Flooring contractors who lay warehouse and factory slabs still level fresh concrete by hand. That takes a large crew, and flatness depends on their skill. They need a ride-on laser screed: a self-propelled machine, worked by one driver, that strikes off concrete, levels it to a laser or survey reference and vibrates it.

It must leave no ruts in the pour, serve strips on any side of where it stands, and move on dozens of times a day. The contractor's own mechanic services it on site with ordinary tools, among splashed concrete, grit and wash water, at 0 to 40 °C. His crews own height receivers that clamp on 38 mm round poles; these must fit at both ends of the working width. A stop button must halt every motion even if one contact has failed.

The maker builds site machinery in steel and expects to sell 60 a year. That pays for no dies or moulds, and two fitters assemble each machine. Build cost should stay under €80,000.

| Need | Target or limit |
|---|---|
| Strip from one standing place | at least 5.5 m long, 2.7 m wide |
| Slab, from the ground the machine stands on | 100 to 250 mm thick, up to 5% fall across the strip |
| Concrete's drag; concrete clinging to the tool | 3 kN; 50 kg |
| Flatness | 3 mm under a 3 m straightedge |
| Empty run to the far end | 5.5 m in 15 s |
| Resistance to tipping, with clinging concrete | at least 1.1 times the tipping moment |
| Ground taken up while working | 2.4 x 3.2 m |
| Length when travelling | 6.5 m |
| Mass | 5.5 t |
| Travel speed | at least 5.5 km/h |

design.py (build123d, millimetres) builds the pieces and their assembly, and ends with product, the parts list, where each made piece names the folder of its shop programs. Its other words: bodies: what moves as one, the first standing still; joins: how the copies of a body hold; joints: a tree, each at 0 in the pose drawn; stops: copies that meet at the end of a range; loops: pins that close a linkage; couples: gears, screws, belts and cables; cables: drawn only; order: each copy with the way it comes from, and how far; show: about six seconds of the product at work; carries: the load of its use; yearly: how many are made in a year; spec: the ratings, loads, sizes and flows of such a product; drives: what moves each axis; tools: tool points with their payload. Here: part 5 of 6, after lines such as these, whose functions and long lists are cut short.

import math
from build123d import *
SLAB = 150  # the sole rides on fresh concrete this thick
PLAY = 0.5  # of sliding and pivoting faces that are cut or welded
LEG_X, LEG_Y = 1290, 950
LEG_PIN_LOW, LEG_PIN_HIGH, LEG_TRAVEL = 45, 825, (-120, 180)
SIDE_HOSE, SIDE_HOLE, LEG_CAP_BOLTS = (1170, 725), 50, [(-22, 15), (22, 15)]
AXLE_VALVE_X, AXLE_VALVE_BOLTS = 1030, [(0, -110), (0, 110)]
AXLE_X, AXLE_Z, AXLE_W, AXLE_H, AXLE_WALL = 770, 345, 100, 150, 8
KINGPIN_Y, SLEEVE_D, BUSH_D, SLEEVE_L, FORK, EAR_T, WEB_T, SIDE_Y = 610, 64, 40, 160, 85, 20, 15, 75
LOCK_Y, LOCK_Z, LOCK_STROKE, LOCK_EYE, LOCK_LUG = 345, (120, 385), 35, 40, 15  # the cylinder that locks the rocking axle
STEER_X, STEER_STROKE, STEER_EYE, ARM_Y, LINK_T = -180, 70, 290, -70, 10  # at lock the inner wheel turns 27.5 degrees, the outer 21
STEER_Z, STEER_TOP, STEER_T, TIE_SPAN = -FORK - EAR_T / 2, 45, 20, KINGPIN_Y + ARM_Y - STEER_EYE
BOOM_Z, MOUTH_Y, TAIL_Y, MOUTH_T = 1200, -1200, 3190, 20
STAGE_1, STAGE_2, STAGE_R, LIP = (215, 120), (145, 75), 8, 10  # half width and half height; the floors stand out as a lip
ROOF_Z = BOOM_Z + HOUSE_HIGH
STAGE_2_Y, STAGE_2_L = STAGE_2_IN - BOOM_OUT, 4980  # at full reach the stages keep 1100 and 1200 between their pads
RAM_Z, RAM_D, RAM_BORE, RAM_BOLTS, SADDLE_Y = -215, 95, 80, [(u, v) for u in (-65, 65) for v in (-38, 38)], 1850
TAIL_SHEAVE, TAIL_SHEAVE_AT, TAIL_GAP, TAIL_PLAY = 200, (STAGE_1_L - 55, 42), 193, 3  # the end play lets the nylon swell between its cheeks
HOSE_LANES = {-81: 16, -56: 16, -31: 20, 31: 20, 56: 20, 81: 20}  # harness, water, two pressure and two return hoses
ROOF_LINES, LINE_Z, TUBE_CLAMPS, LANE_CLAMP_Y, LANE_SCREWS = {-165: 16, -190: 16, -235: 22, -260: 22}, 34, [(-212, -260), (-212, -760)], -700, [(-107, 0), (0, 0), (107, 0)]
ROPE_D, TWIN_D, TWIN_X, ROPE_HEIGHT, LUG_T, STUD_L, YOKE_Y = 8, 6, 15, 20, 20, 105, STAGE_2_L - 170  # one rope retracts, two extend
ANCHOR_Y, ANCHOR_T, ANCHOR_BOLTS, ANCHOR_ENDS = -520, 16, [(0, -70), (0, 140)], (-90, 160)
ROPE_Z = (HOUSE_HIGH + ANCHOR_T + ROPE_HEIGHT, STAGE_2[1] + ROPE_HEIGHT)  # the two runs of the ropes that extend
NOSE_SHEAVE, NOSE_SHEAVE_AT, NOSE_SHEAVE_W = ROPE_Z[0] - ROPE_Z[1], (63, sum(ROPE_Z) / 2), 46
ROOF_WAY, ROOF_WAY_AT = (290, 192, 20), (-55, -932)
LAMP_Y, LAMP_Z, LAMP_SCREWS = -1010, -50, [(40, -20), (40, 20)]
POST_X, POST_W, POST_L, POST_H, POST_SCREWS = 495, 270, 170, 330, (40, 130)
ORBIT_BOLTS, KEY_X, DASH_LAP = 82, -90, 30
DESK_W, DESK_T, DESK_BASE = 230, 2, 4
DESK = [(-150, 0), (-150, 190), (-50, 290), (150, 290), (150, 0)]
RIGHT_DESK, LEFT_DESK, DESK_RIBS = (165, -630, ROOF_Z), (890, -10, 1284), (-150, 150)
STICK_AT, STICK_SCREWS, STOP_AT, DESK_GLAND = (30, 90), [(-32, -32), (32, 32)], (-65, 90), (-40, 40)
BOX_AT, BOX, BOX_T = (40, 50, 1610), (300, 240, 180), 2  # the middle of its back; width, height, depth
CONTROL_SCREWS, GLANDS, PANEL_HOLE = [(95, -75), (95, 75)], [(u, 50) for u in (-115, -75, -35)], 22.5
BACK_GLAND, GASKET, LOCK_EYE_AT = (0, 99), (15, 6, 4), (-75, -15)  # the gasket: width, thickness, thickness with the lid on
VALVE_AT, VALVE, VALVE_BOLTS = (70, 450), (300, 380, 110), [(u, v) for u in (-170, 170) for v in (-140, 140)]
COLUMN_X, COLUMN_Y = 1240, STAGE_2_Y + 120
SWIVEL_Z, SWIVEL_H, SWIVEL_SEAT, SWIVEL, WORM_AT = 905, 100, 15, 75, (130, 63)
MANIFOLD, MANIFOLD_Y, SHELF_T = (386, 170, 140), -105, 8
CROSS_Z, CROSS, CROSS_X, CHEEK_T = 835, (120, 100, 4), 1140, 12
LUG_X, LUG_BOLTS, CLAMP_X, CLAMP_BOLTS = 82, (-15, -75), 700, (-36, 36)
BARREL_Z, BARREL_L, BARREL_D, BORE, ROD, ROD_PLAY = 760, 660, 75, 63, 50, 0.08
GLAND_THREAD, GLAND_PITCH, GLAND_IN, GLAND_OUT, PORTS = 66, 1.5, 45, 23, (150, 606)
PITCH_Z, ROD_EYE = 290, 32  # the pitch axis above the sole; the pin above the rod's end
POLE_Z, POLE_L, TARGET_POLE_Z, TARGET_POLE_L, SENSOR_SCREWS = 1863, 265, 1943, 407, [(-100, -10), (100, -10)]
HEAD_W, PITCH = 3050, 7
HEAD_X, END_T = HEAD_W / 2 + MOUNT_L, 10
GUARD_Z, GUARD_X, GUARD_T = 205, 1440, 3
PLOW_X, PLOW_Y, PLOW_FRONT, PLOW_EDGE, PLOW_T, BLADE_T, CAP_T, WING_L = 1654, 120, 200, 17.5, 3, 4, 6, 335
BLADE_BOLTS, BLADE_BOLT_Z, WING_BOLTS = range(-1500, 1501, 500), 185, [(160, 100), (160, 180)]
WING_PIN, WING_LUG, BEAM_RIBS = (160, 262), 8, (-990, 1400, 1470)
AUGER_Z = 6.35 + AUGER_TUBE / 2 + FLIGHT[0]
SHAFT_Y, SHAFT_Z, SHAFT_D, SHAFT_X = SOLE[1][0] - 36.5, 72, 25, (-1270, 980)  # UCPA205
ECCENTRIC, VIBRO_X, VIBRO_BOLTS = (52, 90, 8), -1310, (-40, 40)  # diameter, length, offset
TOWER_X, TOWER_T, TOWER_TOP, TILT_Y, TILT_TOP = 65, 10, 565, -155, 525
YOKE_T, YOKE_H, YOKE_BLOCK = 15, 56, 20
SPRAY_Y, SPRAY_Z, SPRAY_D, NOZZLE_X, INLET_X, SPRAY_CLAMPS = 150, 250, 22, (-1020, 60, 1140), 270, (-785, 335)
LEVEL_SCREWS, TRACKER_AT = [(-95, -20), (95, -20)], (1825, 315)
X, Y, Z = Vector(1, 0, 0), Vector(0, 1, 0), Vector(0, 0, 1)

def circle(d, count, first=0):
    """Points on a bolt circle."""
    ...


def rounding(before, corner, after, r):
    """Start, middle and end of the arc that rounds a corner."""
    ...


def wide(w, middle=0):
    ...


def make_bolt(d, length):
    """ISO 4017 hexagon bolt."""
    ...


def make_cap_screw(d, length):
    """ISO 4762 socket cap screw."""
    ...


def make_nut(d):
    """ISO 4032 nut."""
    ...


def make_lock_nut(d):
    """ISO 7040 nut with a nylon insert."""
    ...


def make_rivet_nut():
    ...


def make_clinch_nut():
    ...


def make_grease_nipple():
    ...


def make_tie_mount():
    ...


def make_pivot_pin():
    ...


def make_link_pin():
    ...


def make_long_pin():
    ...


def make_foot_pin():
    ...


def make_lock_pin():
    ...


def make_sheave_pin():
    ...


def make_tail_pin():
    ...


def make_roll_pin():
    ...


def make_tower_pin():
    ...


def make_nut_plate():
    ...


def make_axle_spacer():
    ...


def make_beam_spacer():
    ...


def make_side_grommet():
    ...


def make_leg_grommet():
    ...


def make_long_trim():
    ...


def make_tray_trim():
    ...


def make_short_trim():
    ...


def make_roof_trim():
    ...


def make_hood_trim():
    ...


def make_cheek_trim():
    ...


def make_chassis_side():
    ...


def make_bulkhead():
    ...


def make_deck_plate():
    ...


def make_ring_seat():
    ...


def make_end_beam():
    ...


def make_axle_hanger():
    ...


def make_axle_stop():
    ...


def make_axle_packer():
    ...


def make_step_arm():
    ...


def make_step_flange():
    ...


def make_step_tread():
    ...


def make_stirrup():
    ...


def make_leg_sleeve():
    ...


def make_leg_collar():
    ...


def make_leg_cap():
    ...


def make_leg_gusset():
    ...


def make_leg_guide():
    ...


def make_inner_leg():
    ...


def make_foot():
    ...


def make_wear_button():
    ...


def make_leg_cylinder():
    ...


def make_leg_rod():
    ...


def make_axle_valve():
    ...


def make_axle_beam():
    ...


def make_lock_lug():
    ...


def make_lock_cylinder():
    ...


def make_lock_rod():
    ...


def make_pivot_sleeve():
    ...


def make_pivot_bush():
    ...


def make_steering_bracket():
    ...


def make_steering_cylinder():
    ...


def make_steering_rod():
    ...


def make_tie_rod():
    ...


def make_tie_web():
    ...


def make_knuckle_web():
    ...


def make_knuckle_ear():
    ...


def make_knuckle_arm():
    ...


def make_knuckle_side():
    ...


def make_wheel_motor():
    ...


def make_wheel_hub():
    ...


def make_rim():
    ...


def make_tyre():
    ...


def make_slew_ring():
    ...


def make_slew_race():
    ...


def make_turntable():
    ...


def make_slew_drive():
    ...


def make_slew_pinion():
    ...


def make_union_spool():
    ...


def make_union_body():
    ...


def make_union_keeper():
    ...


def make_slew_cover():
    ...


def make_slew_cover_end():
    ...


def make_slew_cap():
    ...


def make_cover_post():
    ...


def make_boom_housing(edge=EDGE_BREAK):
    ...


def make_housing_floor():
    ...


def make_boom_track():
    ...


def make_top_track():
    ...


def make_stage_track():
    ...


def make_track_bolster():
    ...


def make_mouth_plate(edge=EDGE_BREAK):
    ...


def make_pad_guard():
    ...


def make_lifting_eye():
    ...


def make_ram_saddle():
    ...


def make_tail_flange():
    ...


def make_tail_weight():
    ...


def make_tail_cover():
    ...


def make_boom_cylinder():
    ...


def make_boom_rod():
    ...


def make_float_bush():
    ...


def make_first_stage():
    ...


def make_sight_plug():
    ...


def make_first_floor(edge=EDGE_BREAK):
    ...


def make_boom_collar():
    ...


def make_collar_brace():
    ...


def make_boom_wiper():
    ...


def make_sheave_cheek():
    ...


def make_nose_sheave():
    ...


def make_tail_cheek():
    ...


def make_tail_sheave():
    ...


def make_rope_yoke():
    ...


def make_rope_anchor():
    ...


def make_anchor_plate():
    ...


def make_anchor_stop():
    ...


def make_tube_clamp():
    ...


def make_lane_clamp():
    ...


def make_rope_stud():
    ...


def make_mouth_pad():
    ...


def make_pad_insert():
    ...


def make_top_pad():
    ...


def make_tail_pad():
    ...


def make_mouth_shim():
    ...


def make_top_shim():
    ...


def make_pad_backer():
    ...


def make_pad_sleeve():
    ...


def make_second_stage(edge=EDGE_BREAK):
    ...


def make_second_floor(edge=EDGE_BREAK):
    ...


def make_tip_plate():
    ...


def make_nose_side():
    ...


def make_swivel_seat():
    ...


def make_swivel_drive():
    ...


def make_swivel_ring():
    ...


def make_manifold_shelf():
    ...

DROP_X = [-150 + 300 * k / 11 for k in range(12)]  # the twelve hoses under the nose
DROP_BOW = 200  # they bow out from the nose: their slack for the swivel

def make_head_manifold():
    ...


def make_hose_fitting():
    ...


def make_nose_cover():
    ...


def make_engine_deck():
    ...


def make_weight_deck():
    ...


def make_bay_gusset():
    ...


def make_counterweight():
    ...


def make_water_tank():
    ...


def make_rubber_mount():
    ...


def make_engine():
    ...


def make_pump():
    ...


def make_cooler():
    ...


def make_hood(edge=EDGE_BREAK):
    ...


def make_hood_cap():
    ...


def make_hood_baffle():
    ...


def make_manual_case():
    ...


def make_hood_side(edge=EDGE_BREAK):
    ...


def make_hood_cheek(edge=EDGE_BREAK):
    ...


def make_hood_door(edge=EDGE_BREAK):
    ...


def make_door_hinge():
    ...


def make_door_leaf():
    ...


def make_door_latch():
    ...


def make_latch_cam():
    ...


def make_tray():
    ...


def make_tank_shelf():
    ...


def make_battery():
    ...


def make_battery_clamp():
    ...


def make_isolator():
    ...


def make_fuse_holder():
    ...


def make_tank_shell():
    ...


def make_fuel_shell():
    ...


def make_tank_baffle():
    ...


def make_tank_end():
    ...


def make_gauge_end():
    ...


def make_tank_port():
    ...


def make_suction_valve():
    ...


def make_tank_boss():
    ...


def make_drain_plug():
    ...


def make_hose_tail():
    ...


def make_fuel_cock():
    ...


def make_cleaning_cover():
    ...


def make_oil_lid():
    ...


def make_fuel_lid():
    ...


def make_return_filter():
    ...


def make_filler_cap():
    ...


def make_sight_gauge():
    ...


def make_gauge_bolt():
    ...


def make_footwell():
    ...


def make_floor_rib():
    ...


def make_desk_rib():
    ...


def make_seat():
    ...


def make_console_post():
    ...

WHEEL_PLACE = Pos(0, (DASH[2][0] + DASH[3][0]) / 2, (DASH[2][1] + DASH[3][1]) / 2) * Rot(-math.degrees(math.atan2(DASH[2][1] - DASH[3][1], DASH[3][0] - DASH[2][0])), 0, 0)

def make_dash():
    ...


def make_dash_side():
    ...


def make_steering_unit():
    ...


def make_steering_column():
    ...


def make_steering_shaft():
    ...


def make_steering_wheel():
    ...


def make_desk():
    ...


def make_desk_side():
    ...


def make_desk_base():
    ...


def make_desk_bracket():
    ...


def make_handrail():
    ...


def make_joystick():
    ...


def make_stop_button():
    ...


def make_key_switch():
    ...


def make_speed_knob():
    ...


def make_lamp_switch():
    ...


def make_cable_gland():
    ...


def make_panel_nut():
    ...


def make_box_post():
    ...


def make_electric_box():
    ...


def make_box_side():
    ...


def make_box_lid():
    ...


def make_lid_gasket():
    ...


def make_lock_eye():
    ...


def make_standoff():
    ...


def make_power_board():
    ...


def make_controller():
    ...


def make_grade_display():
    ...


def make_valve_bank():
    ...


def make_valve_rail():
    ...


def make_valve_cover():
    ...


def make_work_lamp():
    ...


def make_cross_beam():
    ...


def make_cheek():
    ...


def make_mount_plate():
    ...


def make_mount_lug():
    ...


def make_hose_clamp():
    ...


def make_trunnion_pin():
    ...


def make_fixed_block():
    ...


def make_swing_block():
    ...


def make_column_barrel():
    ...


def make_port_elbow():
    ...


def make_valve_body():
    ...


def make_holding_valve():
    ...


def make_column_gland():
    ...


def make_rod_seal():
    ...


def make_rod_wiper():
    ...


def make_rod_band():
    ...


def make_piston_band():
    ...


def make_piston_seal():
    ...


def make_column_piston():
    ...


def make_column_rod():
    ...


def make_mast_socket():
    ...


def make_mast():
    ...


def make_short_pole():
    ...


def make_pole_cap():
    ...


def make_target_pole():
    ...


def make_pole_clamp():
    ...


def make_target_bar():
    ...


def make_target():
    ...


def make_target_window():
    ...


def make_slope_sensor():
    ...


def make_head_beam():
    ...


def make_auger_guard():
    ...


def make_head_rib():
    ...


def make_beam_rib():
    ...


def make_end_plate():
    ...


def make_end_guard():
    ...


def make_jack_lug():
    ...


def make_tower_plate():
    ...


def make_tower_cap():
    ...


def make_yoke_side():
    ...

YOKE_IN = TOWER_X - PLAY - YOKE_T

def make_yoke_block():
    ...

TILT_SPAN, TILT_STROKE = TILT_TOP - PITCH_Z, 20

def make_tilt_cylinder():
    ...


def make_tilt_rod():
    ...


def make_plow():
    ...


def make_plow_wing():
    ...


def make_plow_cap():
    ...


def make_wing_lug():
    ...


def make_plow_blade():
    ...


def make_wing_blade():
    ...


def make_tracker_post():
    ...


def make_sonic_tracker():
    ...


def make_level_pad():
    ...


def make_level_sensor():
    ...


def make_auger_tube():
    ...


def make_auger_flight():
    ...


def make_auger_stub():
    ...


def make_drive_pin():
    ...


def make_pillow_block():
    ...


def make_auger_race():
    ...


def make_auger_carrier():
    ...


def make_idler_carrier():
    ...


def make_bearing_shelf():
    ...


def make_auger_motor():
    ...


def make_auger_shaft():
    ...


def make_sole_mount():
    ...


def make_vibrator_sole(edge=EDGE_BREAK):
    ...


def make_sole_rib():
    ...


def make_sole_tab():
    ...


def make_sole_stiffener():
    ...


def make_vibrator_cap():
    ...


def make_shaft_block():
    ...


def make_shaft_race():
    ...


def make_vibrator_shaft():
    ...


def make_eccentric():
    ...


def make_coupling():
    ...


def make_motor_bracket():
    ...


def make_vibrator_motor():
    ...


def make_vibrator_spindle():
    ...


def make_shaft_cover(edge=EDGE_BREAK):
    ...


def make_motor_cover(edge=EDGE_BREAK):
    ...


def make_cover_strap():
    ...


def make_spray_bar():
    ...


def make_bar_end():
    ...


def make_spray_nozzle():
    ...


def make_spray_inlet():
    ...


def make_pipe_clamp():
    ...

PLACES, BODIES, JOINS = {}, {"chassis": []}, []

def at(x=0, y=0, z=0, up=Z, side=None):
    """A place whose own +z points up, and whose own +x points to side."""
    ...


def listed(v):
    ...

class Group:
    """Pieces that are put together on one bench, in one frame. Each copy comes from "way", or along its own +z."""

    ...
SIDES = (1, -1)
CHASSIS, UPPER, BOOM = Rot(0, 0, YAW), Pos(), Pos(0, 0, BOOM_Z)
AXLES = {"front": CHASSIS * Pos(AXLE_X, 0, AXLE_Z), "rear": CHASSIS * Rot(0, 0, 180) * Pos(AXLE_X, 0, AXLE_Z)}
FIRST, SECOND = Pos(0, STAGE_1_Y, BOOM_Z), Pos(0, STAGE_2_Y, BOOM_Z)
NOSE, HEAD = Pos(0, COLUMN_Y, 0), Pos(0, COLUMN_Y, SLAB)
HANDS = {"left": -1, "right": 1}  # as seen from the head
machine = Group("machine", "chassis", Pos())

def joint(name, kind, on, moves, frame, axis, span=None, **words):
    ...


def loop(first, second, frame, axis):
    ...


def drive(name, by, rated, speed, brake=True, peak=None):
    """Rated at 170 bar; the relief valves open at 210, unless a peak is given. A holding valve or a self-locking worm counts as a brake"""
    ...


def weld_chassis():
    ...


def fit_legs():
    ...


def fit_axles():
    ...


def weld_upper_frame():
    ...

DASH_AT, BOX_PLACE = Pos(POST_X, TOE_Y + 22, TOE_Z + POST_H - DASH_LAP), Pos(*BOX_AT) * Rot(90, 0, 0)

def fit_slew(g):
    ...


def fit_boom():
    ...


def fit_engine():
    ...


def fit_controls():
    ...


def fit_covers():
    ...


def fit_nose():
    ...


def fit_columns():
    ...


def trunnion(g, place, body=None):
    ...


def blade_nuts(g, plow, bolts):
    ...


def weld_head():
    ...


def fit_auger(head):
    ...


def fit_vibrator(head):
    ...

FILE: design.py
def fit_head():
    g = weld_head()
    fit_auger(g)
    fit_vibrator(g)
    blade_at = lambda x: Pos(x, PLOW_FRONT + BLADE_T, PLOW_EDGE) * Rot(90, 0, 0)
    g.put("Plow blade", blade_at(0), Y)
    g.screws("Bolt M10x20", "y", PLOW_FRONT + BLADE_T, [(x, BLADE_BOLT_Z) for x in BLADE_BOLTS], washer=10)
    wing, root = Group("plow wing", "head", HEAD), -PLOW_X - 2 * CAP_T
    back = wing.put("Plow wing", Pos(root - WING_L / 2, 0))
    blade_nuts(wing, back, wide(WING_L - 100, root - WING_L / 2))
    wing.put("Plow cap", Pos(root + CAP_T / 2, 0), X, weld=back)
    wing.put("Wing lug", Pos(root + CAP_T, WING_PIN[0]) * Rot(0, 0, 180), weld=back)
    g.take(wing, -X)
    g.screws("Bolt M12x35", "y", WING_PIN[0] - WING_LUG, [(root + CAP_T, WING_PIN[1])], -1)
    g.put("Lock nut M12", at(root + CAP_T, WING_PIN[0] + WING_LUG, WING_PIN[1], Y), travel=30)
    g.screws("Bolt M10x20", "x", root, WING_BOLTS, -1)
    g.put("Wing blade", blade_at(root - WING_L / 2), Y)
    g.screws("Bolt M10x20", "y", PLOW_FRONT + BLADE_T, [(x, BLADE_BOLT_Z) for x in wide(WING_L - 100, root - WING_L / 2)], washer=10)
    g.put("Level sensor", Pos(0, 0, GUARD_Z + 8))
    g.screws("Screw M6x12", "z", GUARD_Z + 13, LEVEL_SCREWS)
    g.put("Sonic tracker", Pos(TRACKER_AT[0], SPRAY_Y - 5, TRACKER_AT[1]), Y)
    g.screws("Bolt M10x20", "y", SPRAY_Y - 13, [TRACKER_AT], -1)
    spray = Group("spray bar", "head", HEAD * Pos(0, SPRAY_Y, SPRAY_Z))
    bar = spray.put("Spray bar")
    spray.put("Bar end", [at(NOZZLE_X[0] - 25, up=-X), at(NOZZLE_X[-1] + 25, up=X)], travel=30, weld=bar)
    for x, piece in sorted([*[(x, "Spray nozzle") for x in NOZZLE_X], *[(x, "Pipe clamp") for x in SPRAY_CLAMPS], (INLET_X, "Spray inlet")]):
        spray.put(piece, Pos(x, 0), X, NOZZLE_X[-1] + 60 - x, clamp=bar)
    g.take(spray, Z)
    g.screws("Cap screw M6x65", "z", SPRAY_Z + 26, [(x, SPRAY_Y + 26) for x in SPRAY_CLAMPS])

    for hand, s in HANDS.items():
        yoke, barrel, rod, pivot = f"{hand} yoke", f"{hand} tilt barrel", f"{hand} tilt rod", Pos(s * COLUMN_X, 0, PITCH_Z)
        y = Group(yoke, yoke, HEAD * pivot)
        first = y.put("Yoke side", Pos(YOKE_IN + YOKE_T / 2, 0))
        seats = [Pos(0, v * (ROD / 2 + PLAY + YOKE_BLOCK / 2)) for v in SIDES]
        blocks = y.put("Yoke block", seats, -X, weld=first)
        second = y.put("Yoke side", Pos(-YOKE_IN - YOKE_T / 2, 0), -X, weld=blocks)
        for u, side in zip(SIDES, (first, second)):
            y.put("Wrapped bush 25", at(u * (YOKE_IN + YOKE_T / 2), up=X * u), travel=25, press=side)
        for v, seat, block in zip(SIDES, seats, blocks):
            y.put("Wrapped bush 20", seat * at(up=Y * v), travel=30, press=block)
        g.take(y, Y, 400)
        for u in SIDES:
            trunnion(g, pivot * at(u * (TOWER_X + TOWER_T), up=X * u))
        ram = g.unit([("Tilt cylinder", pivot * Pos(0, TILT_Y, TILT_SPAN), barrel), ("Tilt rod", pivot * Pos(0, TILT_Y), rod)], -Y)
        g.pin("Tower pin", pivot * at(0, TILT_Y, TILT_SPAN, X * s))
        g.pin("Long pin", pivot * at(0, TILT_Y, 0, X * s), yoke)
        joint(f"{hand} tilt pivot", "hinge", "head", barrel, HEAD * pivot * Pos(0, TILT_Y, TILT_SPAN), X, (-3, 3))
        joint(f"{hand} tilt ram", "slide", barrel, rod, HEAD * pivot * Pos(0, TILT_Y, TILT_SPAN - 130), -Z, wide(2 * TILT_STROKE))
        loop(rod, yoke, HEAD * pivot * Pos(0, TILT_Y), X)
        if hand == "left":
            drive("pitch", ram, 3300, 5)  # both cylinders, piped in parallel, give 6600; only the left one is listed
    machine.take(g, -Z, 400)
    for hand, s in HANDS.items():
        machine.pin("Roll pin", HEAD * at(s * COLUMN_X, 0, PITCH_Z, Y), f"{hand} rod")
    left, right = (HEAD * Pos(s * COLUMN_X, 0, PITCH_Z) for s in HANDS.values())
    joint("roll", "hinge", "left rod", "left yoke", left, Y, (-9, 9))
    joint("pitch", "hinge", "left yoke", "head", left, X, (-PITCH, PITCH))
    joint("right pitch", "hinge", "head", "right yoke", right, -X, (-PITCH, PITCH))
    for v in SIDES:  # one pin, listed once for each block of the yoke that it bears in
        loop("right yoke", "right rod", right * Pos(0, v * 35), Y)


weld_chassis()
fit_legs()
fit_axles()
fit_slew(weld_upper_frame())
fit_boom()
fit_engine()
fit_controls()
fit_covers()
fit_nose()
fit_columns()
fit_head()


# ================================================================ Hoses, ropes and leads
# Oil: the 26 kW diesel drives a load-sensing pump, 70 l/min at 170 bar, relieved at 210; it draws at 1 m/s through the strainer, and the oil returns through the cooler and the filter.
#   A pass takes 58 l/min (auger 32, vibrator 18, boom 8); travel at 6.4 km/h takes 65.
#   Valve bank: slew motor, boom cylinder, and pressure and return to the boom and the rotary union.
#   Boom: each of the two tubes feeds a pair of half-inch tight-bend hoses (least radius 90), so the head's 50 l/min run at 3.3 m/s and lose 3 bar each way.
#   Head manifold: two lift columns, each with its holding valve, two tilt cylinders, auger, vibrator, swivel and the water valve.
#   Rotary union, six ways: pressure, return, load sensing, drain and the two steering lines.
#   Axle valves: two wheel motors with their spring brakes, the steering cylinder (two-wheel, four-wheel or crab), two stabilizers each, and the axle lock.
#   Steering pressure frees the brakes of that axle, so that the wheels roll round their kingpins.
#   Hose ends and tees, and the thin brake, pilot and motor drain lines that run beside the main ones, are not drawn
# 12 V rail: battery 70 Ah and alternator 60 A, through the isolator to the starter (250 A) and, by a 40 A fuse and the engine harness, to the power board.
#   Valve rail, fuse 15 A: relays K1 and K2 (30 A each) in series feed every valve coil and the engine's run solenoid (12 A at most, with a clamp diode).
#   Each relay's coil runs through the key and its own contact of both stop buttons, so a stop cuts all drives twice over and lets the spring brakes and the axle lock close.
#   At each start the processor closes one relay at a time and reads the rail, and refuses to run with a welded contact.
#   The valve blocks carry their own coil drivers and listen on CAN, the axle valves through the union's slip ring; the union's angle sensor tells when the axle may rock.
#   The controller opens the slew and boom valves only after the pressure switches of all four legs have closed, and lets the legs up only with the boom ram's end switch closed and the tail over the rear axle.
#   Second rail, fuse 15 A: the board's MOSFETs drive the work lamps (3 A) and the water pump (4 A).
#   Keyed rail, fuse 5 A: controller, display, joysticks and sensors (3 A), all on CAN. With the key off nothing draws current.
#   Each harness is drawn as one cable with all its cores, without its plugs; the branches to the engine, the speed knob, the lamp switch and the switches of the legs and the boom ram are left out
# 3.3 V rail: the board's regulator, on the keyed rail, 0.1 A for its processor and CAN transceiver.
CABLES, RUBBER = [], "black rubber"


def on(body, frame, *points):
    return [(body, (frame * Pos(*p)).position) for p in points]


def lay(d, through, finish):
    CABLES.append({"d": d, "finish": finish, "through": [[body, [round(c, 2) for c in p], listed(way.normalized())] for body, p, way in through]})


def flowing(points):
    """A free curve; it leaves and arrives along its first and last chord."""
    chords = [(q - p).normalized() for (_, p), (_, q) in zip(points, points[1:])]
    ways = [chords[0], chords[0], *[u + v for u, v in zip(chords[1:-1], chords[2:-1])], chords[-1], chords[-1]]
    return [(body, p, way) for (body, p), way in zip(points, ways)]


def piped(points, r):
    """Straight runs with bends of radius r."""
    through = [(*points[0], points[1][1] - points[0][1])]
    for (_, p), (body, q), (_, s) in zip(points, points[1:], points[2:]):
        start, _, end = rounding(p, q, s, r)
        through += [(body, start, q - p), (body, end, s - q)]
    return [*through, (*points[-1], points[-1][1] - points[-2][1])]


def hose(d, *legs, finish=RUBBER):
    lay(d, flowing(sum(legs, [])), finish)


def pipe(d, *legs, finish=RUBBER):
    lay(d, piped(sum(legs, []), 3.2 * d), finish)


def wound(body, centre, u, v, rise, quarters):
    """Points a quarter turn apart about a centre, from u toward v, each further by rise."""
    spokes = [u, v, -u, -v]
    return [(body, centre + spokes[k % 4] + rise * k, spokes[(k + 1) % 4] * math.pi / 2 + rise) for k in range(quarters + 1)]


def coiled(before, after, d=6, r=15, lead=44):
    """A spiral lead between two free ends."""
    (first, a), (second, b) = before[-1], after[0]
    way = (b - a).normalized()
    a, b = a + way * 2 * lead, b - way * 2 * lead
    u, quarters = way.cross(Y).normalized() * r, 4 * round((b - a).length / lead)
    turns = wound(first, a, u, way.cross(u), (b - a) / quarters, quarters)
    lay(d, flowing(before) + [(first if k < quarters / 2 else second, *t[1:]) for k, t in enumerate(turns)] + flowing(after), RUBBER)


def run_head_lines():
    nose, beam, head = (lambda *p, body=body: on(body, NOSE, *p) for body in ("stage 2", "cross beam", "head"))
    drop_y, under = MANIFOLD_Y - 62, BOOM_Z + STAGE_2[1] + SHELF_T
    for hand, s in HANDS.items():
        column = "cross beam" if hand == "left" else "right column"
        out = lambda *points: [(s * x, y, z) for x, y, z in points]
        elbow, ports = COLUMN_X - BARREL_D / 2 - 33, [BARREL_Z + z for z in PORTS]
        for k in range(6):
            x, row, j = DROP_X[-1 - k], k // 2, 1 - 2 * (k % 2)
            y, z = -84 + 10.5 * j, CROSS_Z + 18.5 * (1 - row)
            first = nose(*out((x, drop_y, under - 30), (x, drop_y, under - 90), (x + 15 + 4 * k, drop_y - DROP_BOW / 2, 1050))) + beam(*out(
                (x + 100 + 10 * k, drop_y - DROP_BOW + 5 * j, 925 - 6 * k), (450 - 8 * j, y - DROP_BOW * 2 / 3, 855 - 15 * k), (CLAMP_X - 60, y - 8, z), (CLAMP_X + 30, y, z)))
            if k == 0:
                hose(15, first, beam(*out((840, -76, 905), (960, -45, 950), (1095, -10, 1010))), on(column, NOSE, *out((elbow, 0, 1150), (elbow, 0, ports[1] - 45))))
            elif k == 1:
                hose(15, first, beam(*out((850, -92, 895), (970, -55, 935), (1035, -22, 982), (1110, 0, 1016))), on(column, NOSE, *out((elbow, 0, ports[0] + 50), (elbow, 0, ports[0] + 45))))
            elif row == 1:
                port = COLUMN_X + 12 * j, TILT_Y - 53, SLAB + TILT_TOP - 35
                hose(16, first, beam(*out((900, y - 22, 868), (1050, y - 42, 902 + 5 * j))),
                     on(f"{hand} tilt barrel", NOSE, *out((1170 + 8 * j, y - 100, 865 + 8 * j), (*port[:2], port[2] + 90), port)))
            elif hand == "left":
                fall = -1556 - 14 * j, SHAFT_Y - 18
                motor = [(*fall, 300), (*fall, SLAB + SHAFT_Z - 14 * j), (VIBRO_X - 130, SHAFT_Y - 10, SLAB + SHAFT_Z - 14 * j)]
                hose(17, first, beam((-850, y - 40, 795 + 4 * j), (-960, y - 190, 780 + 10 * j)), head((-1130, -410, 745 + 11 * j), (-1320, -455, 680 + 11 * j), (-1470 - 7 * j, -430, 570 + 9 * j), (*fall, 390), motor[0]))
                pipe(17, head(*motor), finish="zinc steel")
            else:
                port = HEAD_X + 45, 18 * j, SLAB + AUGER_Z + 52
                hose(17, first, beam((840, y + 2, 770 + 6 * j), (950, 10 * j, 742), (1090, 105 + 10 * j, 715)),
                     head((1190, 125 + 10 * j, 600), (1310, 115 + 10 * j, 530), (1460, 80 + 10 * j, 505), (1565, 35 + 14 * j, 480), (*port[:2], 400), port))
    inlet = INLET_X, SPRAY_Y, SLAB + SPRAY_Z + 55
    hose(22, nose((178, -20, 1320), (178, 20, 1320), (182, 260, 1300), (182, 365, 1170), (165, 300, 1000)), beam((125, 190, 880), (165, 140, 755)), head((255, 140, 650), (*inlet[:2], 520), inlet))
    for j in SIDES:  # swivel motor
        x, y, z = -172 + 9 * j, WORM_AT[0] + 14 * j, SWIVEL_Z + WORM_AT[1]
        pipe(12, nose((x, -20, 1320), (x, y, 1320), (-200, y, 1100), (-200, y, z), (-150, y, z)))
    lead = lambda s: nose((s * 180, -150, under), (s * 180, -150, under - 90)) + beam((s * 205, -125, 1000), (s * 330, -70, 906))
    sensor = TARGET_POLE_Z + TARGET_POLE_L - 72
    coiled(on("left rod", NOSE, (-1205, -46, sensor), (-1205, -46, sensor - 20), (-1182, -46, 2218), (-1167, -46, 2184)),
           beam((-770, -40, 1045), (-755, -42, 1000), (-690, -50, 905), (-560, -50, 897)) + lead(-1)[::-1])
    coiled(lead(1) + beam((560, -50, 897), (790, -60, 915), (900, -74, 850), (1000, -60, 766), (1045, 30, 755), (1075, 130, 750), (1110, 150, 738)),
           head((1690, 125, 497), (1730, 123, 492), (1905, 125, 497), (1990, 150, 455), (1930, 185, 398), (TRACKER_AT[0] + 44, 185, 398)))
    level = SLAB + GUARD_Z + 25
    hose(5, lead(1)[:3], beam((264, -135, 816), (335, -70, 719)), head((520, -10, 450), (500, -20, level + 25), (260, -20, level + 14), (130, -20, level), (70, -20, level)), finish="#c0281e rubber")


def run_boom_lines():
    tail, nose = (FIRST * Pos(0, *TAIL_SHEAVE_AT)).position, (FIRST * Pos(0, *NOSE_SHEAVE_AT)).position
    high, low = tail.Z + TAIL_SHEAVE / 2, tail.Z - TAIL_SHEAVE / 2
    round_tail = lambda lane: wound("stage 1", tail + X * lane, Z * TAIL_SHEAVE / 2, Y * TAIL_SHEAVE / 2, Vector(), 2)
    for x in (-TWIN_X, TWIN_X):
        lay(TWIN_D, [("upper", Vector(x, ANCHOR_Y - STUD_L, BOOM_Z + ROPE_Z[0]), -Y), *wound("stage 1", nose + X * x, Z * NOSE_SHEAVE / 2, -Y * NOSE_SHEAVE / 2, Vector(), 2),
                     ("stage 2", Vector(x, STAGE_2_Y + YOKE_Y - STUD_L, BOOM_Z + ROPE_Z[1]), Y)], "steel")
    lay(ROPE_D, [("upper", Vector(0, ANCHOR_Y + STUD_L, high), Y), *round_tail(0), ("stage 2", Vector(0, STAGE_2_Y + YOKE_Y + STUD_L, low), -Y)], "steel")
    left, roof, turn_y = VALVE_AT[0] - VALVE[0] / 2, ROOF_Z + LINE_Z, ROOF_WAY_AT[1] + 90
    harness, water, pressure, back = ROOF_LINES
    starts = {harness: [(left, 350, roof), (harness, 350, roof)], pressure: [(left, 440, roof), (pressure, 440, roof)], back: [(left, 500, roof), (back, 500, roof)],
              water: [(588, 1390, 1358), (588, 1250, 1358), (400, 1000, 1475), (water, 1000, 1475), (water, 420, 1475), (water, 250, roof)]}
    for x, d in ROOF_LINES.items():
        pipe(d, on("upper", UPPER, *starts[x], (x, turn_y, roof)), finish="brass" if x in (pressure, back) else RUBBER)
    for x, (lane, d) in zip((harness, water, pressure, pressure, back, back), HOSE_LANES.items()):
        loop_in = wound("upper", Vector((x + lane) / 2, turn_y, roof), X * (x - lane) / 2, Y * (x - lane) / 2, Z * (high - roof) / 2, 2)[1]
        lay(d, [("upper", Vector(x, turn_y, roof), -Y), loop_in, ("upper", Vector(lane, turn_y, high), Y), *round_tail(lane), ("stage 2", Vector(lane, STAGE_2_Y + STAGE_2_L, low), -Y)]
            + piped(on("stage 2", NOSE, (lane, 500, low), (lane, 300, low), (lane, 110, 1325), (lane, MANIFOLD_Y + MANIFOLD[1] / 2, 1325)), 100), RUBBER)


def run_upper_lines():
    up = lambda *p: on("upper", UPPER, *p)
    rear, level, way_z = VALVE_AT[1] + VALVE[1] / 2, ROOF_Z + 34, BOOM_Z - 230
    hose(50, up((-588, 703, 1205), (-588, 760, 1205), (-600, 1020, 1135), (-600, 1150, 1135)))  # suction
    pipe(14, up((-545, 1150, 1190), (-545, 950, 1190), (-508, 740, 1330), (-508, 622, 1330)))  # the pump's case drain
    pipe(22, up((-603, 1185, 1253), (-603, 1185, 1415), (150, 1185, 1415), (150, rear, 1415)))  # pressure
    pipe(24, up((190, rear, 1415), (190, 1700, 1415), (60, 1970, 1520), (-420, 1970, 1520), (-420, 2080, 1520)))  # to the cooler, outside the hood and away from the silencer
    pipe(24, up((-812, 2080, 985), (-812, 2000, 985), (-860, 1850, 1040), (-860, 1500, 1060), (-740, 1200, 1215), (-655, 1080, 1215), (-655, 950, 1215), (-688, 660, 1516), (-688, 460, 1516)))
    hose(30, up((-560, 1890, 1446), (-560, 1920, 1452), (-560, 2040, 1520), (-560, 2080, 1520)))  # coolant
    hose(30, up((-510, 1920, 1050), (-510, 1950, 1044), (-510, 2045, 985), (-510, 2080, 985)))
    for k, (x, *rest) in enumerate([
            (-215, (-215, 115, way_z), (-405, 115, way_z), (-405, 115, 1112), (-405, -18, 1112)),  # slew
            (-190, (-190, 80, way_z), (-435, 80, way_z), (-435, 80, 1112), (-435, -18, 1112)),
            (-165, (-165, 260, way_z), (-165, 0, 920), (-55, 0, 920)),  # rotary union: harness, pressure, return
            (-140, (-140, 300, way_z), (-120, 120, 920), (-39, 39, 920)),
            (-115, (-115, 340, way_z), (-65, 160, 920), (-20, 51, 920)),
            (-100, (-100, 500, way_z + 30), (-100, -1120, way_z + 15), (-RAM_D / 2, -1120, way_z + 15)),  # boom cylinder
            (-115, (-115, 1920, way_z + 15), (-RAM_D / 2, 1920, way_z + 15))]):
        y = 705 + 26 * k
        pipe(16, up((26 * k - 60, rear, level), (26 * k - 60, y, level), (-345, y, level), (-345, y, way_z), (x, y, way_z), *rest))
    pipe(10, up((0, 55, 915), (0, 720, 915), (-180, 720, 915), (-250, 720, 942), (-385, 720, 942), (-385, 720, 1440), (-250, 680, 1440), (-70, 680, 1440), (-70, rear, 1440)))  # load sensing
    pipe(10, up((20, 51, 915), (20, 750, 915), (-180, 750, 915), (-250, 750, 942), (-438, 750, 942), (-438, 750, 1330), (-438, 622, 1330)))  # the union's drain
    for k in range(4):  # steering unit
        x, y, spot = POST_X - 27 + 18 * k, -186 + 24 * k, circle(110, 1, -60 + 18 * k)[0]
        port = [(DASH_AT * WHEEL_PLACE * Pos(x - POST_X, v, -80)).position for v in (95, 41)]
        pipe(13, up((*spot, 920), (spot[0] * 2.4, spot[1] * 2.4, 920), (200, y, 985), (x, y, 985), (x, -425, 985), (x, -425, 1330), (x, port[0].Y, 1450), *map(tuple, port)))
    pipe(12, up((782, 250, 1006), (830, 250, 1006), (830, 720, 990), (400, 890, 965), (200, 890, 955), (80, 890, 922), (-80, 890, 922), (-200, 892, 960), (-420, 892, 960),
                (-525, 980, 1110), (-525, 1090, 1110), (-420, 1250, 1100), (-420, 1560, 1100), (-478, 1560, 1100)))  # fuel, low and clear of the silencer
    pipe(8, up((757, 350, 1246), (800, 350, 1246), (800, 720, 1010), (400, 915, 970), (200, 915, 960), (80, 915, 922), (-80, 915, 922), (-200, 892, 985), (-420, 892, 985),
               (-515, 980, 1135), (-515, 1090, 1135), (-420, 1250, 1125), (-420, 1620, 1125), (-478, 1620, 1125)))  # leak-off
    red = "#c0281e rubber"
    pipe(12, up((-800, 440, 1087), (-908, 440, 1087), (-908, 530, 1062)), finish=red)  # battery, isolator, starter, fuse, alternator, earth
    pipe(12, up((-885, 530, 1038), (-885, 480, 1038), (-800, 480, 1038), (-790, 640, 1050), (-655, 1050, 1095), (-765, 1250, 1185), (-765, 1460, 1185)), finish=red)
    pipe(8, up((-775, 1460, 1155), (-775, 1420, 1155), (-810, 1390, 1020), (-861, 1370, 990), (-861, 1370, 938)), finish=red)
    pipe(8, up((-800, 1790, 1318), (-800, 1700, 1318), (-785, 1560, 1270), (-775, 1540, 1220)), finish=red)
    pipe(12, up((-581, 449, 1087), (-581, 500, 1087), (-680, 540, 1065), (-680, 640, 1065), (-632, 1000, 1082), (-640, 1080, 1082), (-712, 1150, 1060), (-712, 1380, 1060)))
    box = lambda *p: on("upper", BOX_PLACE, *p)
    boarded = lambda k: box((GLANDS[k][0], -BOX[1] / 2 - 68, GLANDS[k][1]), (GLANDS[k][0], -75, GLANDS[k][1]), (GLANDS[k][0], -55, 18), (GLANDS[k][0], -20, 16))
    pipe(10, up((-861, 1330, 938), (-861, 1330, 1400), (-700, 1210, 1436), (-140, 1210, 1436), (-140, 0, 1436 - 14)), boarded(0))  # engine harness
    pipe(10, up((-35, VALVE_AT[1] - VALVE[1] / 2, 1410), (-35, 100, 1410)), boarded(1))  # valve bank
    pipe(6, box((25, 30, 16), (25, 30, 100), (95, -35, 100), (95, -35, 64)))  # controller
    pipe(6, box((-40, 75, 16), (-40, 75, 60), (*BACK_GLAND, 60), (*BACK_GLAND, -50), (0, 150, -50), (0, 150, 107)))  # display
    pipe(6, up((215, rear, 1400), (215, 760, 1400), (560, 1200, 1345), (560, 1390, 1345)))  # water pump
    desks = [(Pos(*spot) * Pos(0, 0, DESK_BASE)).position for spot in (RIGHT_DESK, LEFT_DESK)]
    gx, gz = DESK_GLAND
    inside = lambda desk, x, y, z: up(*[tuple(desk + Vector(*p)) for p in ((gx, 225, gz), (gx, y, gz), (x, y, z - 70), (x, y, z))])
    branch = (110, -170, ROOF_Z + 12)
    pipe(10, boarded(2)[::-1], up((60, -90, ROOF_Z + 12), branch))
    for desk, between in zip(desks, ([], [(307, -35, ROOF_Z + 12), (307, -35, 965), (753, -35, 965), (753, 215, 965), (753, 215, 1328)])):
        for spot, back in ((STICK_AT, 70), (STOP_AT, 40)):
            pipe(6, up(branch, *between), inside(desk, *spot, DESK[2][1] - back))
    key = [tuple((DASH_AT * WHEEL_PLACE * Pos(KEY_X, 0, z)).position) for z in (-85, DESK_T - 40)]
    pipe(6, up(branch, (310, -400, ROOF_Z + 12), (key[0][0], -440, 1400), (*key[0][:2], 1480), *key))
    for s in SIDES:
        pipe(6, up(branch, *([(-100, -300, ROOF_Z + 50), (-297, -500, ROOF_Z + 50)] if s < 0 else [(297, -300, ROOF_Z + 12)]),
                   (s * 297, -930, ROOF_Z + 12), (s * 297, -930, 1160), (s * 400, -930, BOOM_Z + LAMP_Z), (s * 400, LAMP_Y + 20, BOOM_Z + LAMP_Z)))


def run_chassis_lines():
    for end, frame in AXLES.items():
        axle, half = "front axle" if end == "front" else "chassis", frame * Pos(-AXLE_X, 0, -AXLE_Z)
        low = lambda *p, half=half: on("chassis", half, *p)
        for k in range(-2, 3):  # steering, pressure, harness, return, steering
            spot = circle(90, 1, 24 * k)[0]
            pipe(16, low((*spot, 690), (spot[0] * 3, spot[1] * 3, 690), (400, 50 * k, 690), (700, 40 * k, 715), (AXLE_VALVE_X - 70, 40 * k, 715)))
        for s, hand in zip(SIDES, "AB"):
            pipe(10, low((44, s * 10, 715), (400, s * 25, 715), (700, s * 20, 740), (AXLE_VALVE_X - 70, s * 20, 740)))  # load sensing, drain
            hose(14, on(axle, frame, (STEER_X - 37.5, s * 85, STEER_Z), (STEER_X - 60, s * 85, STEER_Z), (STEER_X - 125, s * 90, 20)),
                 low((560, s * 110, 560), (720, s * 120, 640), (880, s * 120, 720), (AXLE_VALVE_X - 70, s * 120, 720)))
            for j in SIDES:
                hose(16, on(f"{end} knuckle {hand}", frame, (59, s * (KINGPIN_Y + 95), 10 * j), (70, s * (KINGPIN_Y + 90), 10 * j), (125, s * (KINGPIN_Y + 20), 12 * j + 10)),
                     low((950 + 12 * j, s * 470, 470), (AXLE_VALVE_X + 25 * j, s * 300, 660), (AXLE_VALVE_X + 25 * j, s * 190, 740), (AXLE_VALVE_X + 25 * j, s * 140, 740)))
                x, z = SIDE_HOSE[0] + 9 * j, SIDE_HOSE[1]
                pipe(13, low((AXLE_VALVE_X + 70, s * (100 - 15 * j), z), (x, s * (100 - 15 * j), z), (x, s * 600, z), (x + 25, s * 690, LEG_PIN_HIGH),
                             (LEG_X + 9 * j, s * (790 - 10 * j), LEG_PIN_HIGH), (LEG_X + 9 * j, s * (LEG_Y - 50), LEG_PIN_HIGH)))
        if end == "front":
            pipe(10, on("lock barrel", frame, (0, LOCK_Y - 70, 290)), low((AXLE_X, 200, 635), (1000, 200, 702), (1000, 140, 702)))


run_head_lines()
run_boom_lines()
run_upper_lines()
run_chassis_lines()


def copies(piece, shape):
    return [place * shape for place in PLACES[piece]]


if __name__ == "__main__":
    assembly = Compound(children=[
        *copies("Ring seat", make_ring_seat()),  # Ring seat
        *copies("Chassis side", make_chassis_side()),  # Chassis side
        *copies("Bulkhead", make_bulkhead()),  # Bulkhead
        *copies("Deck plate", make_deck_plate()),  # Deck plate
        *copies("Axle hanger", make_axle_hanger()),  # Axle hanger

        *copies("Axle stop", make_axle_stop()),  # Axle stop
        *copies("End beam", make_end_beam()),  # End beam
        *copies("Leg sleeve", make_leg_sleeve()),  # Leg sleeve
        *copies("Leg collar", make_leg_collar()),  # Leg collar
        *copies("Leg gusset", make_leg_gusset()),  # Leg gusset
        *copies("Side grommet", make_side_grommet()),  # Side grommet
        *copies("Leg grommet", make_leg_grommet()),  # Leg grommet
        *copies("Axle valve", make_axle_valve()),  # Axle valve
        *copies("Step tread", make_step_tread()),  # Step tread
        *copies("Stirrup", make_stirrup()),  # Stirrup
        *copies("Step arm", make_step_arm()),  # Step arm
        *copies("Step flange", make_step_flange()),  # Step flange
        *copies("Foot", make_foot()),  # Foot
        *copies("Inner leg", make_inner_leg()),  # Inner leg
        *copies("Leg guide", make_leg_guide()),  # Leg guide
        *copies("Wear button", make_wear_button()),  # Wear button
        *copies("Leg cylinder", make_leg_cylinder()),  # Leg cylinder
        *copies("Leg rod", make_leg_rod()),  # Leg rod
        *copies("Foot pin", make_foot_pin()),  # Foot pin
        *copies("Long pin", make_long_pin()),  # Long pin
        *copies("Leg cap", make_leg_cap()),  # Leg cap
        *copies("Axle beam", make_axle_beam()),  # Axle beam
        *copies("Pivot sleeve", make_pivot_sleeve()),  # Pivot sleeve
        *copies("Steering bracket", make_steering_bracket()),  # Steering bracket
        *copies("Axle spacer", make_axle_spacer()),  # Axle spacer
        *copies("Lock lug", make_lock_lug()),  # Lock lug
        *copies("Pivot bush", make_pivot_bush()),  # Pivot bush
        *copies("Lock cylinder", make_lock_cylinder()),  # Lock cylinder
        *copies("Lock rod", make_lock_rod()),  # Lock rod
        *copies("Lock pin", make_lock_pin()),  # Lock pin
        *copies("Steering cylinder", make_steering_cylinder()),  # Steering cylinder
        *copies("Steering rod", make_steering_rod()),  # Steering rod
        *copies("Knuckle web", make_knuckle_web()),  # Knuckle web
        *copies("Knuckle ear", make_knuckle_ear()),  # Knuckle ear
        *copies("Knuckle arm", make_knuckle_arm()),  # Knuckle arm
        *copies("Knuckle side", make_knuckle_side()),  # Knuckle side
        *copies("Wheel motor", make_wheel_motor()),  # Wheel motor
        *copies("Wheel hub", make_wheel_hub()),  # Wheel hub
        *copies("Pivot pin", make_pivot_pin()),  # Pivot pin
        *copies("Tie web", make_tie_web()),  # Tie web
        *copies("Tie rod", make_tie_rod()),  # Tie rod
        *copies("Link pin", make_link_pin()),  # Link pin
        *copies("Rim", make_rim()),  # Rim
        *copies("Tyre", make_tyre()),  # Tyre
        *copies("Wheel nut", make_nut(12)),  # Wheel nut
        *copies("Axle packer", make_axle_packer()),  # Axle packer
        *copies("Boom housing", make_boom_housing()),  # Boom housing
        *copies("Top track", make_top_track()),  # Top track
        *copies("Nut plate", make_nut_plate()),  # Nut plate
        *copies("Boom track", make_boom_track()),  # Boom track
        *copies("Track bolster", make_track_bolster()),  # Track bolster
        *copies("Housing floor", make_housing_floor()),  # Housing floor
        *copies("Ram saddle", make_ram_saddle()),  # Ram saddle
        *copies("Turntable", make_turntable()),  # Turntable
        *copies("Mouth plate", make_mouth_plate()),  # Mouth plate
        *copies("Tail flange", make_tail_flange()),  # Tail flange
        *copies("Lifting eye", make_lifting_eye()),  # Lifting eye
        *copies("Anchor stop", make_anchor_stop()),  # Anchor stop
        *copies("Valve rail", make_valve_rail()),  # Valve rail
        *copies("Box post", make_box_post()),  # Box post
        *copies("Cover post", make_cover_post()),  # Cover post
        *copies("Engine deck", make_engine_deck()),  # Engine deck
        *copies("Bay gusset", make_bay_gusset()),  # Bay gusset
        *copies("Weight deck", make_weight_deck()),  # Weight deck
        *copies("Tray", make_tray()),  # Tray
        *copies("Tank shelf", make_tank_shelf()),  # Tank shelf
        *copies("Footwell", make_footwell()),  # Footwell
        *copies("Floor rib", make_floor_rib()),  # Floor rib
        *copies("Console post", make_console_post()),  # Console post
        *copies("Desk bracket", make_desk_bracket()),  # Desk bracket
        *copies("Desk rib", make_desk_rib()),  # Desk rib
        *copies("Handrail", make_handrail()),  # Handrail
        *copies("Long trim", make_long_trim()),  # Long trim
        *copies("Short trim", make_short_trim()),  # Short trim
        *copies("Roof trim", make_roof_trim()),  # Roof trim
        *copies("Grease nipple", make_grease_nipple()),  # Grease nipple
        *copies("Tube clamp", make_tube_clamp()),  # Tube clamp
        *copies("Tray trim", make_tray_trim()),  # Tray trim
        *copies("Slew ring", make_slew_ring()),  # Slew ring
        *copies("Slew race", make_slew_race()),  # Slew race
        *copies("Union body", make_union_body()),  # Union body
        *copies("Union spool", make_union_spool()),  # Union spool
        *copies("Rubber mount", make_rubber_mount()),  # Rubber mount
        *copies("Union keeper", make_union_keeper()),  # Union keeper
        *copies("Slew drive", make_slew_drive()),  # Slew drive
        *copies("Slew pinion", make_slew_pinion()),  # Slew pinion
        *copies("Boom cylinder", make_boom_cylinder()),  # Boom cylinder
        *copies("Boom rod", make_boom_rod()),  # Boom rod
        *copies("Float bush", make_float_bush()),  # Float bush
        *copies("First stage", make_first_stage()),  # First stage
        *copies("Stage track", make_stage_track()),  # Stage track
        *copies("Pad backer", make_pad_backer()),  # Pad backer
        *copies("Tail cheek", make_tail_cheek()),  # Tail cheek
        *copies("First floor", make_first_floor()),  # First floor
        *copies("Boom collar", make_boom_collar()),  # Boom collar
        *copies("Collar brace", make_collar_brace()),  # Collar brace
        *copies("Sheave cheek", make_sheave_cheek()),  # Sheave cheek
        *copies("Sight plug", make_sight_plug()),  # Sight plug
        *copies("Tail sheave", make_tail_sheave()),  # Tail sheave
        *copies("Tail pin", make_tail_pin()),  # Tail pin
        *copies("Top shim", make_top_shim()),  # Top shim
        *copies("Top pad", make_top_pad()),  # Top pad
        *copies("Pad sleeve", make_pad_sleeve()),  # Pad sleeve
        *copies("Tail pad", make_tail_pad()),  # Tail pad
        *copies("Rod nut", make_lock_nut(30)),  # Rod nut
        *copies("Mouth shim", make_mouth_shim()),  # Mouth shim
        *copies("Mouth pad", make_mouth_pad()),  # Mouth pad
        *copies("Pad insert", make_pad_insert()),  # Pad insert
        *copies("Pad guard", make_pad_guard()),  # Pad guard
        *copies("Lane clamp", make_lane_clamp()),  # Lane clamp
        *copies("Anchor plate", make_anchor_plate()),  # Anchor plate
        *copies("Rope anchor", make_rope_anchor()),  # Rope anchor
        *copies("Rope stud", make_rope_stud()),  # Rope stud
        *copies("Twin stud", make_rope_stud()),  # Twin stud
        *copies("Second stage", make_second_stage()),  # Second stage
        *copies("Rope yoke", make_rope_yoke()),  # Rope yoke
        *copies("Second floor", make_second_floor()),  # Second floor
        *copies("Tip plate", make_tip_plate()),  # Tip plate
        *copies("Nose side", make_nose_side()),  # Nose side
        *copies("Swivel seat", make_swivel_seat()),  # Swivel seat
        *copies("Manifold shelf", make_manifold_shelf()),  # Manifold shelf
        *copies("Boom wiper", make_boom_wiper()),  # Boom wiper
        *copies("Nose sheave", make_nose_sheave()),  # Nose sheave
        *copies("Sheave pin", make_sheave_pin()),  # Sheave pin
        *copies("Tail weight", make_tail_weight()),  # Tail weight
        *copies("Tail cover", make_tail_cover()),  # Tail cover
        *copies("Counterweight", make_counterweight()),  # Counterweight
        *copies("Water tank", make_water_tank()),  # Water tank
        *copies("Engine", make_engine()),  # Engine
        *copies("Pump", make_pump()),  # Pump
        *copies("Cooler", make_cooler()),  # Cooler
        *copies("Battery", make_battery()),  # Battery
        *copies("Battery clamp", make_battery_clamp()),  # Battery clamp
        *copies("Isolator", make_isolator()),  # Isolator
        *copies("Fuse holder", make_fuse_holder()),  # Fuse holder
        *copies("Tank shell", make_tank_shell()),  # Tank shell
        *copies("Tank end", make_tank_end()),  # Tank end
        *copies("Gauge end", make_gauge_end()),  # Gauge end
        *copies("Tank boss", make_tank_boss()),  # Tank boss
        *copies("Tank port", make_tank_port()),  # Tank port
        *copies("Tank baffle", make_tank_baffle()),  # Tank baffle
        *copies("Oil lid", make_oil_lid()),  # Oil lid
        *copies("Drain plug", make_drain_plug()),  # Drain plug
        *copies("Hose tail", make_hose_tail()),  # Hose tail
        *copies("Filler cap", make_filler_cap()),  # Filler cap
        *copies("Suction valve", make_suction_valve()),  # Suction valve
        *copies("Cleaning cover", make_cleaning_cover()),  # Cleaning cover
        *copies("Return filter", make_return_filter()),  # Return filter
        *copies("Sight gauge", make_sight_gauge()),  # Sight gauge
        *copies("Gauge bolt", make_gauge_bolt()),  # Gauge bolt
        *copies("Fuel shell", make_fuel_shell()),  # Fuel shell
        *copies("Fuel lid", make_fuel_lid()),  # Fuel lid
        *copies("Fuel cock", make_fuel_cock()),  # Fuel cock
        *copies("Seat", make_seat()),  # Seat
        *copies("Valve bank", make_valve_bank()),  # Valve bank
        *copies("Valve cover", make_valve_cover()),  # Valve cover
        *copies("Electric box", make_electric_box()),  # Electric box
        *copies("Box side", make_box_side()),  # Box side
        *copies("Clinch nut", make_clinch_nut()),  # Clinch nut
        *copies("Standoff", make_standoff()),  # Standoff
        *copies("Power board", make_power_board()),  # Power board
        *copies("Controller", make_controller()),  # Controller
        *copies("Cable gland", make_cable_gland()),  # Cable gland
        *copies("Panel nut", make_panel_nut()),  # Panel nut
        *copies("Grade display", make_grade_display()),  # Grade display
        *copies("Box lid", make_box_lid()),  # Box lid
        *copies("Lid gasket", make_lid_gasket()),  # Lid gasket
        *copies("Lock eye", make_lock_eye()),  # Lock eye
        *copies("Desk", make_desk()),  # Desk
        *copies("Desk side", make_desk_side()),  # Desk side
        *copies("Desk base", make_desk_base()),  # Desk base
        *copies("Tie mount", make_tie_mount()),  # Tie mount
        *copies("Joystick", make_joystick()),  # Joystick
        *copies("Stop button", make_stop_button()),  # Stop button
        *copies("Speed knob", make_speed_knob()),  # Speed knob
        *copies("Lamp switch", make_lamp_switch()),  # Lamp switch
        *copies("Dash", make_dash()),  # Dash
        *copies("Dash side", make_dash_side()),  # Dash side
        *copies("Steering unit", make_steering_unit()),  # Steering unit
        *copies("Steering column", make_steering_column()),  # Steering column
        *copies("Steering shaft", make_steering_shaft()),  # Steering shaft
        *copies("Key switch", make_key_switch()),  # Key switch
        *copies("Steering wheel", make_steering_wheel()),  # Steering wheel
        *copies("Wheel cap nut", make_nut(16)),  # Wheel cap nut
        *copies("Work lamp", make_work_lamp()),  # Work lamp
        *copies("Hood", make_hood()),  # Hood
        *copies("Hood side", make_hood_side()),  # Hood side
        *copies("Hood cheek", make_hood_cheek()),  # Hood cheek
        *copies("Hood baffle", make_hood_baffle()),  # Hood baffle
        *copies("Hood cap", make_hood_cap()),  # Hood cap
        *copies("Manual case", make_manual_case()),  # Manual case
        *copies("Hood trim", make_hood_trim()),  # Hood trim
        *copies("Cheek trim", make_cheek_trim()),  # Cheek trim
        *copies("Hood door", make_hood_door()),  # Hood door
        *copies("Door hinge", make_door_hinge()),  # Door hinge
        *copies("Door leaf", make_door_leaf()),  # Door leaf
        *copies("Door latch", make_door_latch()),  # Door latch
        *copies("Latch cam", make_latch_cam()),  # Latch cam
        *copies("Slew cover", make_slew_cover()),  # Slew cover
        *copies("Slew cover end", make_slew_cover_end()),  # Slew cover end
        *copies("Slew cap", make_slew_cap()),  # Slew cap
        *copies("Head manifold", make_head_manifold()),  # Head manifold
        *copies("Hose fitting", make_hose_fitting()),  # Hose fitting
        *copies("Nose cover", make_nose_cover()),  # Nose cover
        *copies("Swivel drive", make_swivel_drive()),  # Swivel drive
        *copies("Swivel ring", make_swivel_ring()),  # Swivel ring
        *copies("Mount plate", make_mount_plate()),  # Mount plate
        *copies("Mount lug", make_mount_lug()),  # Mount lug
        *copies("Cross beam", make_cross_beam()),  # Cross beam
        *copies("Cheek", make_cheek()),  # Cheek
        *copies("Beam spacer", make_beam_spacer()),  # Beam spacer
        *copies("Rivet nut", make_rivet_nut()),  # Rivet nut
        *copies("Hose clamp", make_hose_clamp()),  # Hose clamp
        *copies("Column barrel", make_column_barrel()),  # Column barrel
        *copies("Fixed block", make_fixed_block()),  # Fixed block
        *copies("Valve body", make_valve_body()),  # Valve body
        *copies("Port elbow", make_port_elbow()),  # Port elbow
        *copies("Holding valve", make_holding_valve()),  # Holding valve
        *copies("Column rod", make_column_rod()),  # Column rod
        *copies("Column gland", make_column_gland()),  # Column gland
        *copies("Rod seal", make_rod_seal()),  # Rod seal
        *copies("Rod wiper", make_rod_wiper()),  # Rod wiper
        *copies("Rod band", make_rod_band()),  # Rod band
        *copies("Column piston", make_column_piston()),  # Column piston
        *copies("Piston seal", make_piston_seal()),  # Piston seal
        *copies("Piston band", make_piston_band()),  # Piston band
        *copies("Trunnion pin", make_trunnion_pin()),  # Trunnion pin
        *copies("Mast socket", make_mast_socket()),  # Mast socket
        *copies("Mast", make_mast()),  # Mast
        *copies("Target pole", make_target_pole()),  # Target pole
        *copies("Target bar", make_target_bar()),  # Target bar
        *copies("Slope sensor", make_slope_sensor()),  # Slope sensor
        *copies("Pole clamp", make_pole_clamp()),  # Pole clamp
        *copies("Target", make_target()),  # Target
        *copies("Target window", make_target_window()),  # Target window
        *copies("Swing block", make_swing_block()),  # Swing block
        *copies("Short pole", make_short_pole()),  # Short pole
        *copies("Pole cap", make_pole_cap()),  # Pole cap
        *copies("Head beam", make_head_beam()),  # Head beam
        *copies("End plate", make_end_plate()),  # End plate
        *copies("Auger guard", make_auger_guard()),  # Auger guard
        *copies("Plow", make_plow()),  # Plow
        *copies("Plow cap", make_plow_cap()),  # Plow cap
        *copies("Tracker post", make_tracker_post()),  # Tracker post
        *copies("Wing lug", make_wing_lug()),  # Wing lug
        *copies("Head rib", make_head_rib()),  # Head rib
        *copies("Beam rib", make_beam_rib()),  # Beam rib
        *copies("Level pad", make_level_pad()),  # Level pad
        *copies("End guard", make_end_guard()),  # End guard
        *copies("Jack lug", make_jack_lug()),  # Jack lug
        *copies("Tower plate", make_tower_plate()),  # Tower plate
        *copies("Tower cap", make_tower_cap()),  # Tower cap
        *copies("Auger tube", make_auger_tube()),  # Auger tube
        *copies("Auger flight", make_auger_flight()),  # Auger flight
        *copies("Auger stub", make_auger_stub()),  # Auger stub
        *copies("Pillow block", make_pillow_block()),  # Pillow block
        *copies("Auger race", make_auger_race()),  # Auger race
        *copies("Auger carrier", make_auger_carrier()),  # Auger carrier
        *copies("Bearing shelf", make_bearing_shelf()),  # Bearing shelf
        *copies("Idler carrier", make_idler_carrier()),  # Idler carrier
        *copies("Auger motor", make_auger_motor()),  # Auger motor
        *copies("Auger shaft", make_auger_shaft()),  # Auger shaft
        *copies("Drive pin", make_drive_pin()),  # Drive pin
        *copies("Vibrator sole", make_vibrator_sole()),  # Vibrator sole
        *copies("Sole rib", make_sole_rib()),  # Sole rib
        *copies("Sole tab", make_sole_tab()),  # Sole tab
        *copies("Sole stiffener", make_sole_stiffener()),  # Sole stiffener
        *copies("Vibrator cap", make_vibrator_cap()),  # Vibrator cap
        *copies("Motor bracket", make_motor_bracket()),  # Motor bracket
        *copies("Vibrator shaft", make_vibrator_shaft()),  # Vibrator shaft
        *copies("Shaft block", make_shaft_block()),  # Shaft block
        *copies("Shaft race", make_shaft_race()),  # Shaft race
        *copies("Eccentric", make_eccentric()),  # Eccentric
        *copies("Coupling", make_coupling()),  # Coupling
        *copies("Vibrator motor", make_vibrator_motor()),  # Vibrator motor
        *copies("Vibrator spindle", make_vibrator_spindle()),  # Vibrator spindle
        *copies("Sole mount", make_sole_mount()),  # Sole mount
        *copies("Shaft cover", make_shaft_cover()),  # Shaft cover
        *copies("Motor cover", make_motor_cover()),  # Motor cover
        *copies("Cover strap", make_cover_strap()),  # Cover strap
        *copies("Plow blade", make_plow_blade()),  # Plow blade
        *copies("Plow wing", make_plow_wing()),  # Plow wing
        *copies("Wing blade", make_wing_blade()),  # Wing blade
        *copies("Level sensor", make_level_sensor()),  # Level sensor
        *copies("Sonic tracker", make_sonic_tracker()),  # Sonic tracker
        *copies("Spray bar", make_spray_bar()),  # Spray bar
        *copies("Bar end", make_bar_end()),  # Bar end
        *copies("Spray nozzle", make_spray_nozzle()),  # Spray nozzle
        *copies("Pipe clamp", make_pipe_clamp()),  # Pipe clamp
        *copies("Spray inlet", make_spray_inlet()),  # Spray inlet
        *copies("Yoke side", make_yoke_side()),  # Yoke side
        *copies("Yoke block", make_yoke_block()),  # Yoke block
        *copies("Tilt cylinder", make_tilt_cylinder()),  # Tilt cylinder
        *copies("Tilt rod", make_tilt_rod()),  # Tilt rod
        *copies("Tower pin", make_tower_pin()),  # Tower pin
        *copies("Roll pin", make_roll_pin()),  # Roll pin
        *copies("Bolt M8x12", make_bolt(8, 12)),  # Bolt M8x12
        *copies("Bolt M8x16", make_bolt(8, 16)),  # Bolt M8x16
        *copies("Bolt M8x20", make_bolt(8, 20)),  # Bolt M8x20
        *copies("Bolt M8x25", make_bolt(8, 25)),  # Bolt M8x25
        *copies("Bolt M8x60", make_bolt(8, 60)),  # Bolt M8x60
        *copies("Bolt M8x65", make_bolt(8, 65)),  # Bolt M8x65
        *copies("Bolt M10x16", make_bolt(10, 16)),  # Bolt M10x16
        *copies("Bolt M10x20", make_bolt(10, 20)),  # Bolt M10x20
        *copies("Bolt M10x30", make_bolt(10, 30)),  # Bolt M10x30
        *copies("Bolt M10x35", make_bolt(10, 35)),  # Bolt M10x35
        *copies("Bolt M10x40", make_bolt(10, 40)),  # Bolt M10x40
        *copies("Bolt M10x45", make_bolt(10, 45)),  # Bolt M10x45
        *copies("Bolt M10x160", make_bolt(10, 160)),  # Bolt M10x160
        *copies("Bolt M12x25", make_bolt(12, 25)),  # Bolt M12x25
        *copies("Bolt M12x35", make_bolt(12, 35)),  # Bolt M12x35
        *copies("Bolt M12x40", make_bolt(12, 40)),  # Bolt M12x40
        *copies("Bolt M12x160", make_bolt(12, 160)),  # Bolt M12x160
        *copies("Bolt M12x200", make_bolt(12, 200)),  # Bolt M12x200
        *copies("Bolt M14x35", make_bolt(14, 35)),  # Bolt M14x35
        *copies("Bolt M16x40", make_bolt(16, 40)),  # Bolt M16x40
        *copies("Bolt M16x60", make_bolt(16, 60)),  # Bolt M16x60
        *copies("Bolt M16x110", make_bolt(16, 110)),  # Bolt M16x110
        *copies("Cap screw M6x65", make_cap_screw(6, 65)),  # Cap screw M6x65
        *copies("Cap screw M8x20", make_cap_screw(8, 20)),  # Cap screw M8x20
        *copies("Cap screw M10x45", make_cap_screw(10, 45)),  # Cap screw M10x45
        *copies("Cap screw M12x30", make_cap_screw(12, 30)),  # Cap screw M12x30
        *copies("Cap screw M16x55", make_cap_screw(16, 55)),  # Cap screw M16x55
        *copies("Lock nut M6", make_lock_nut(6)),  # Lock nut M6
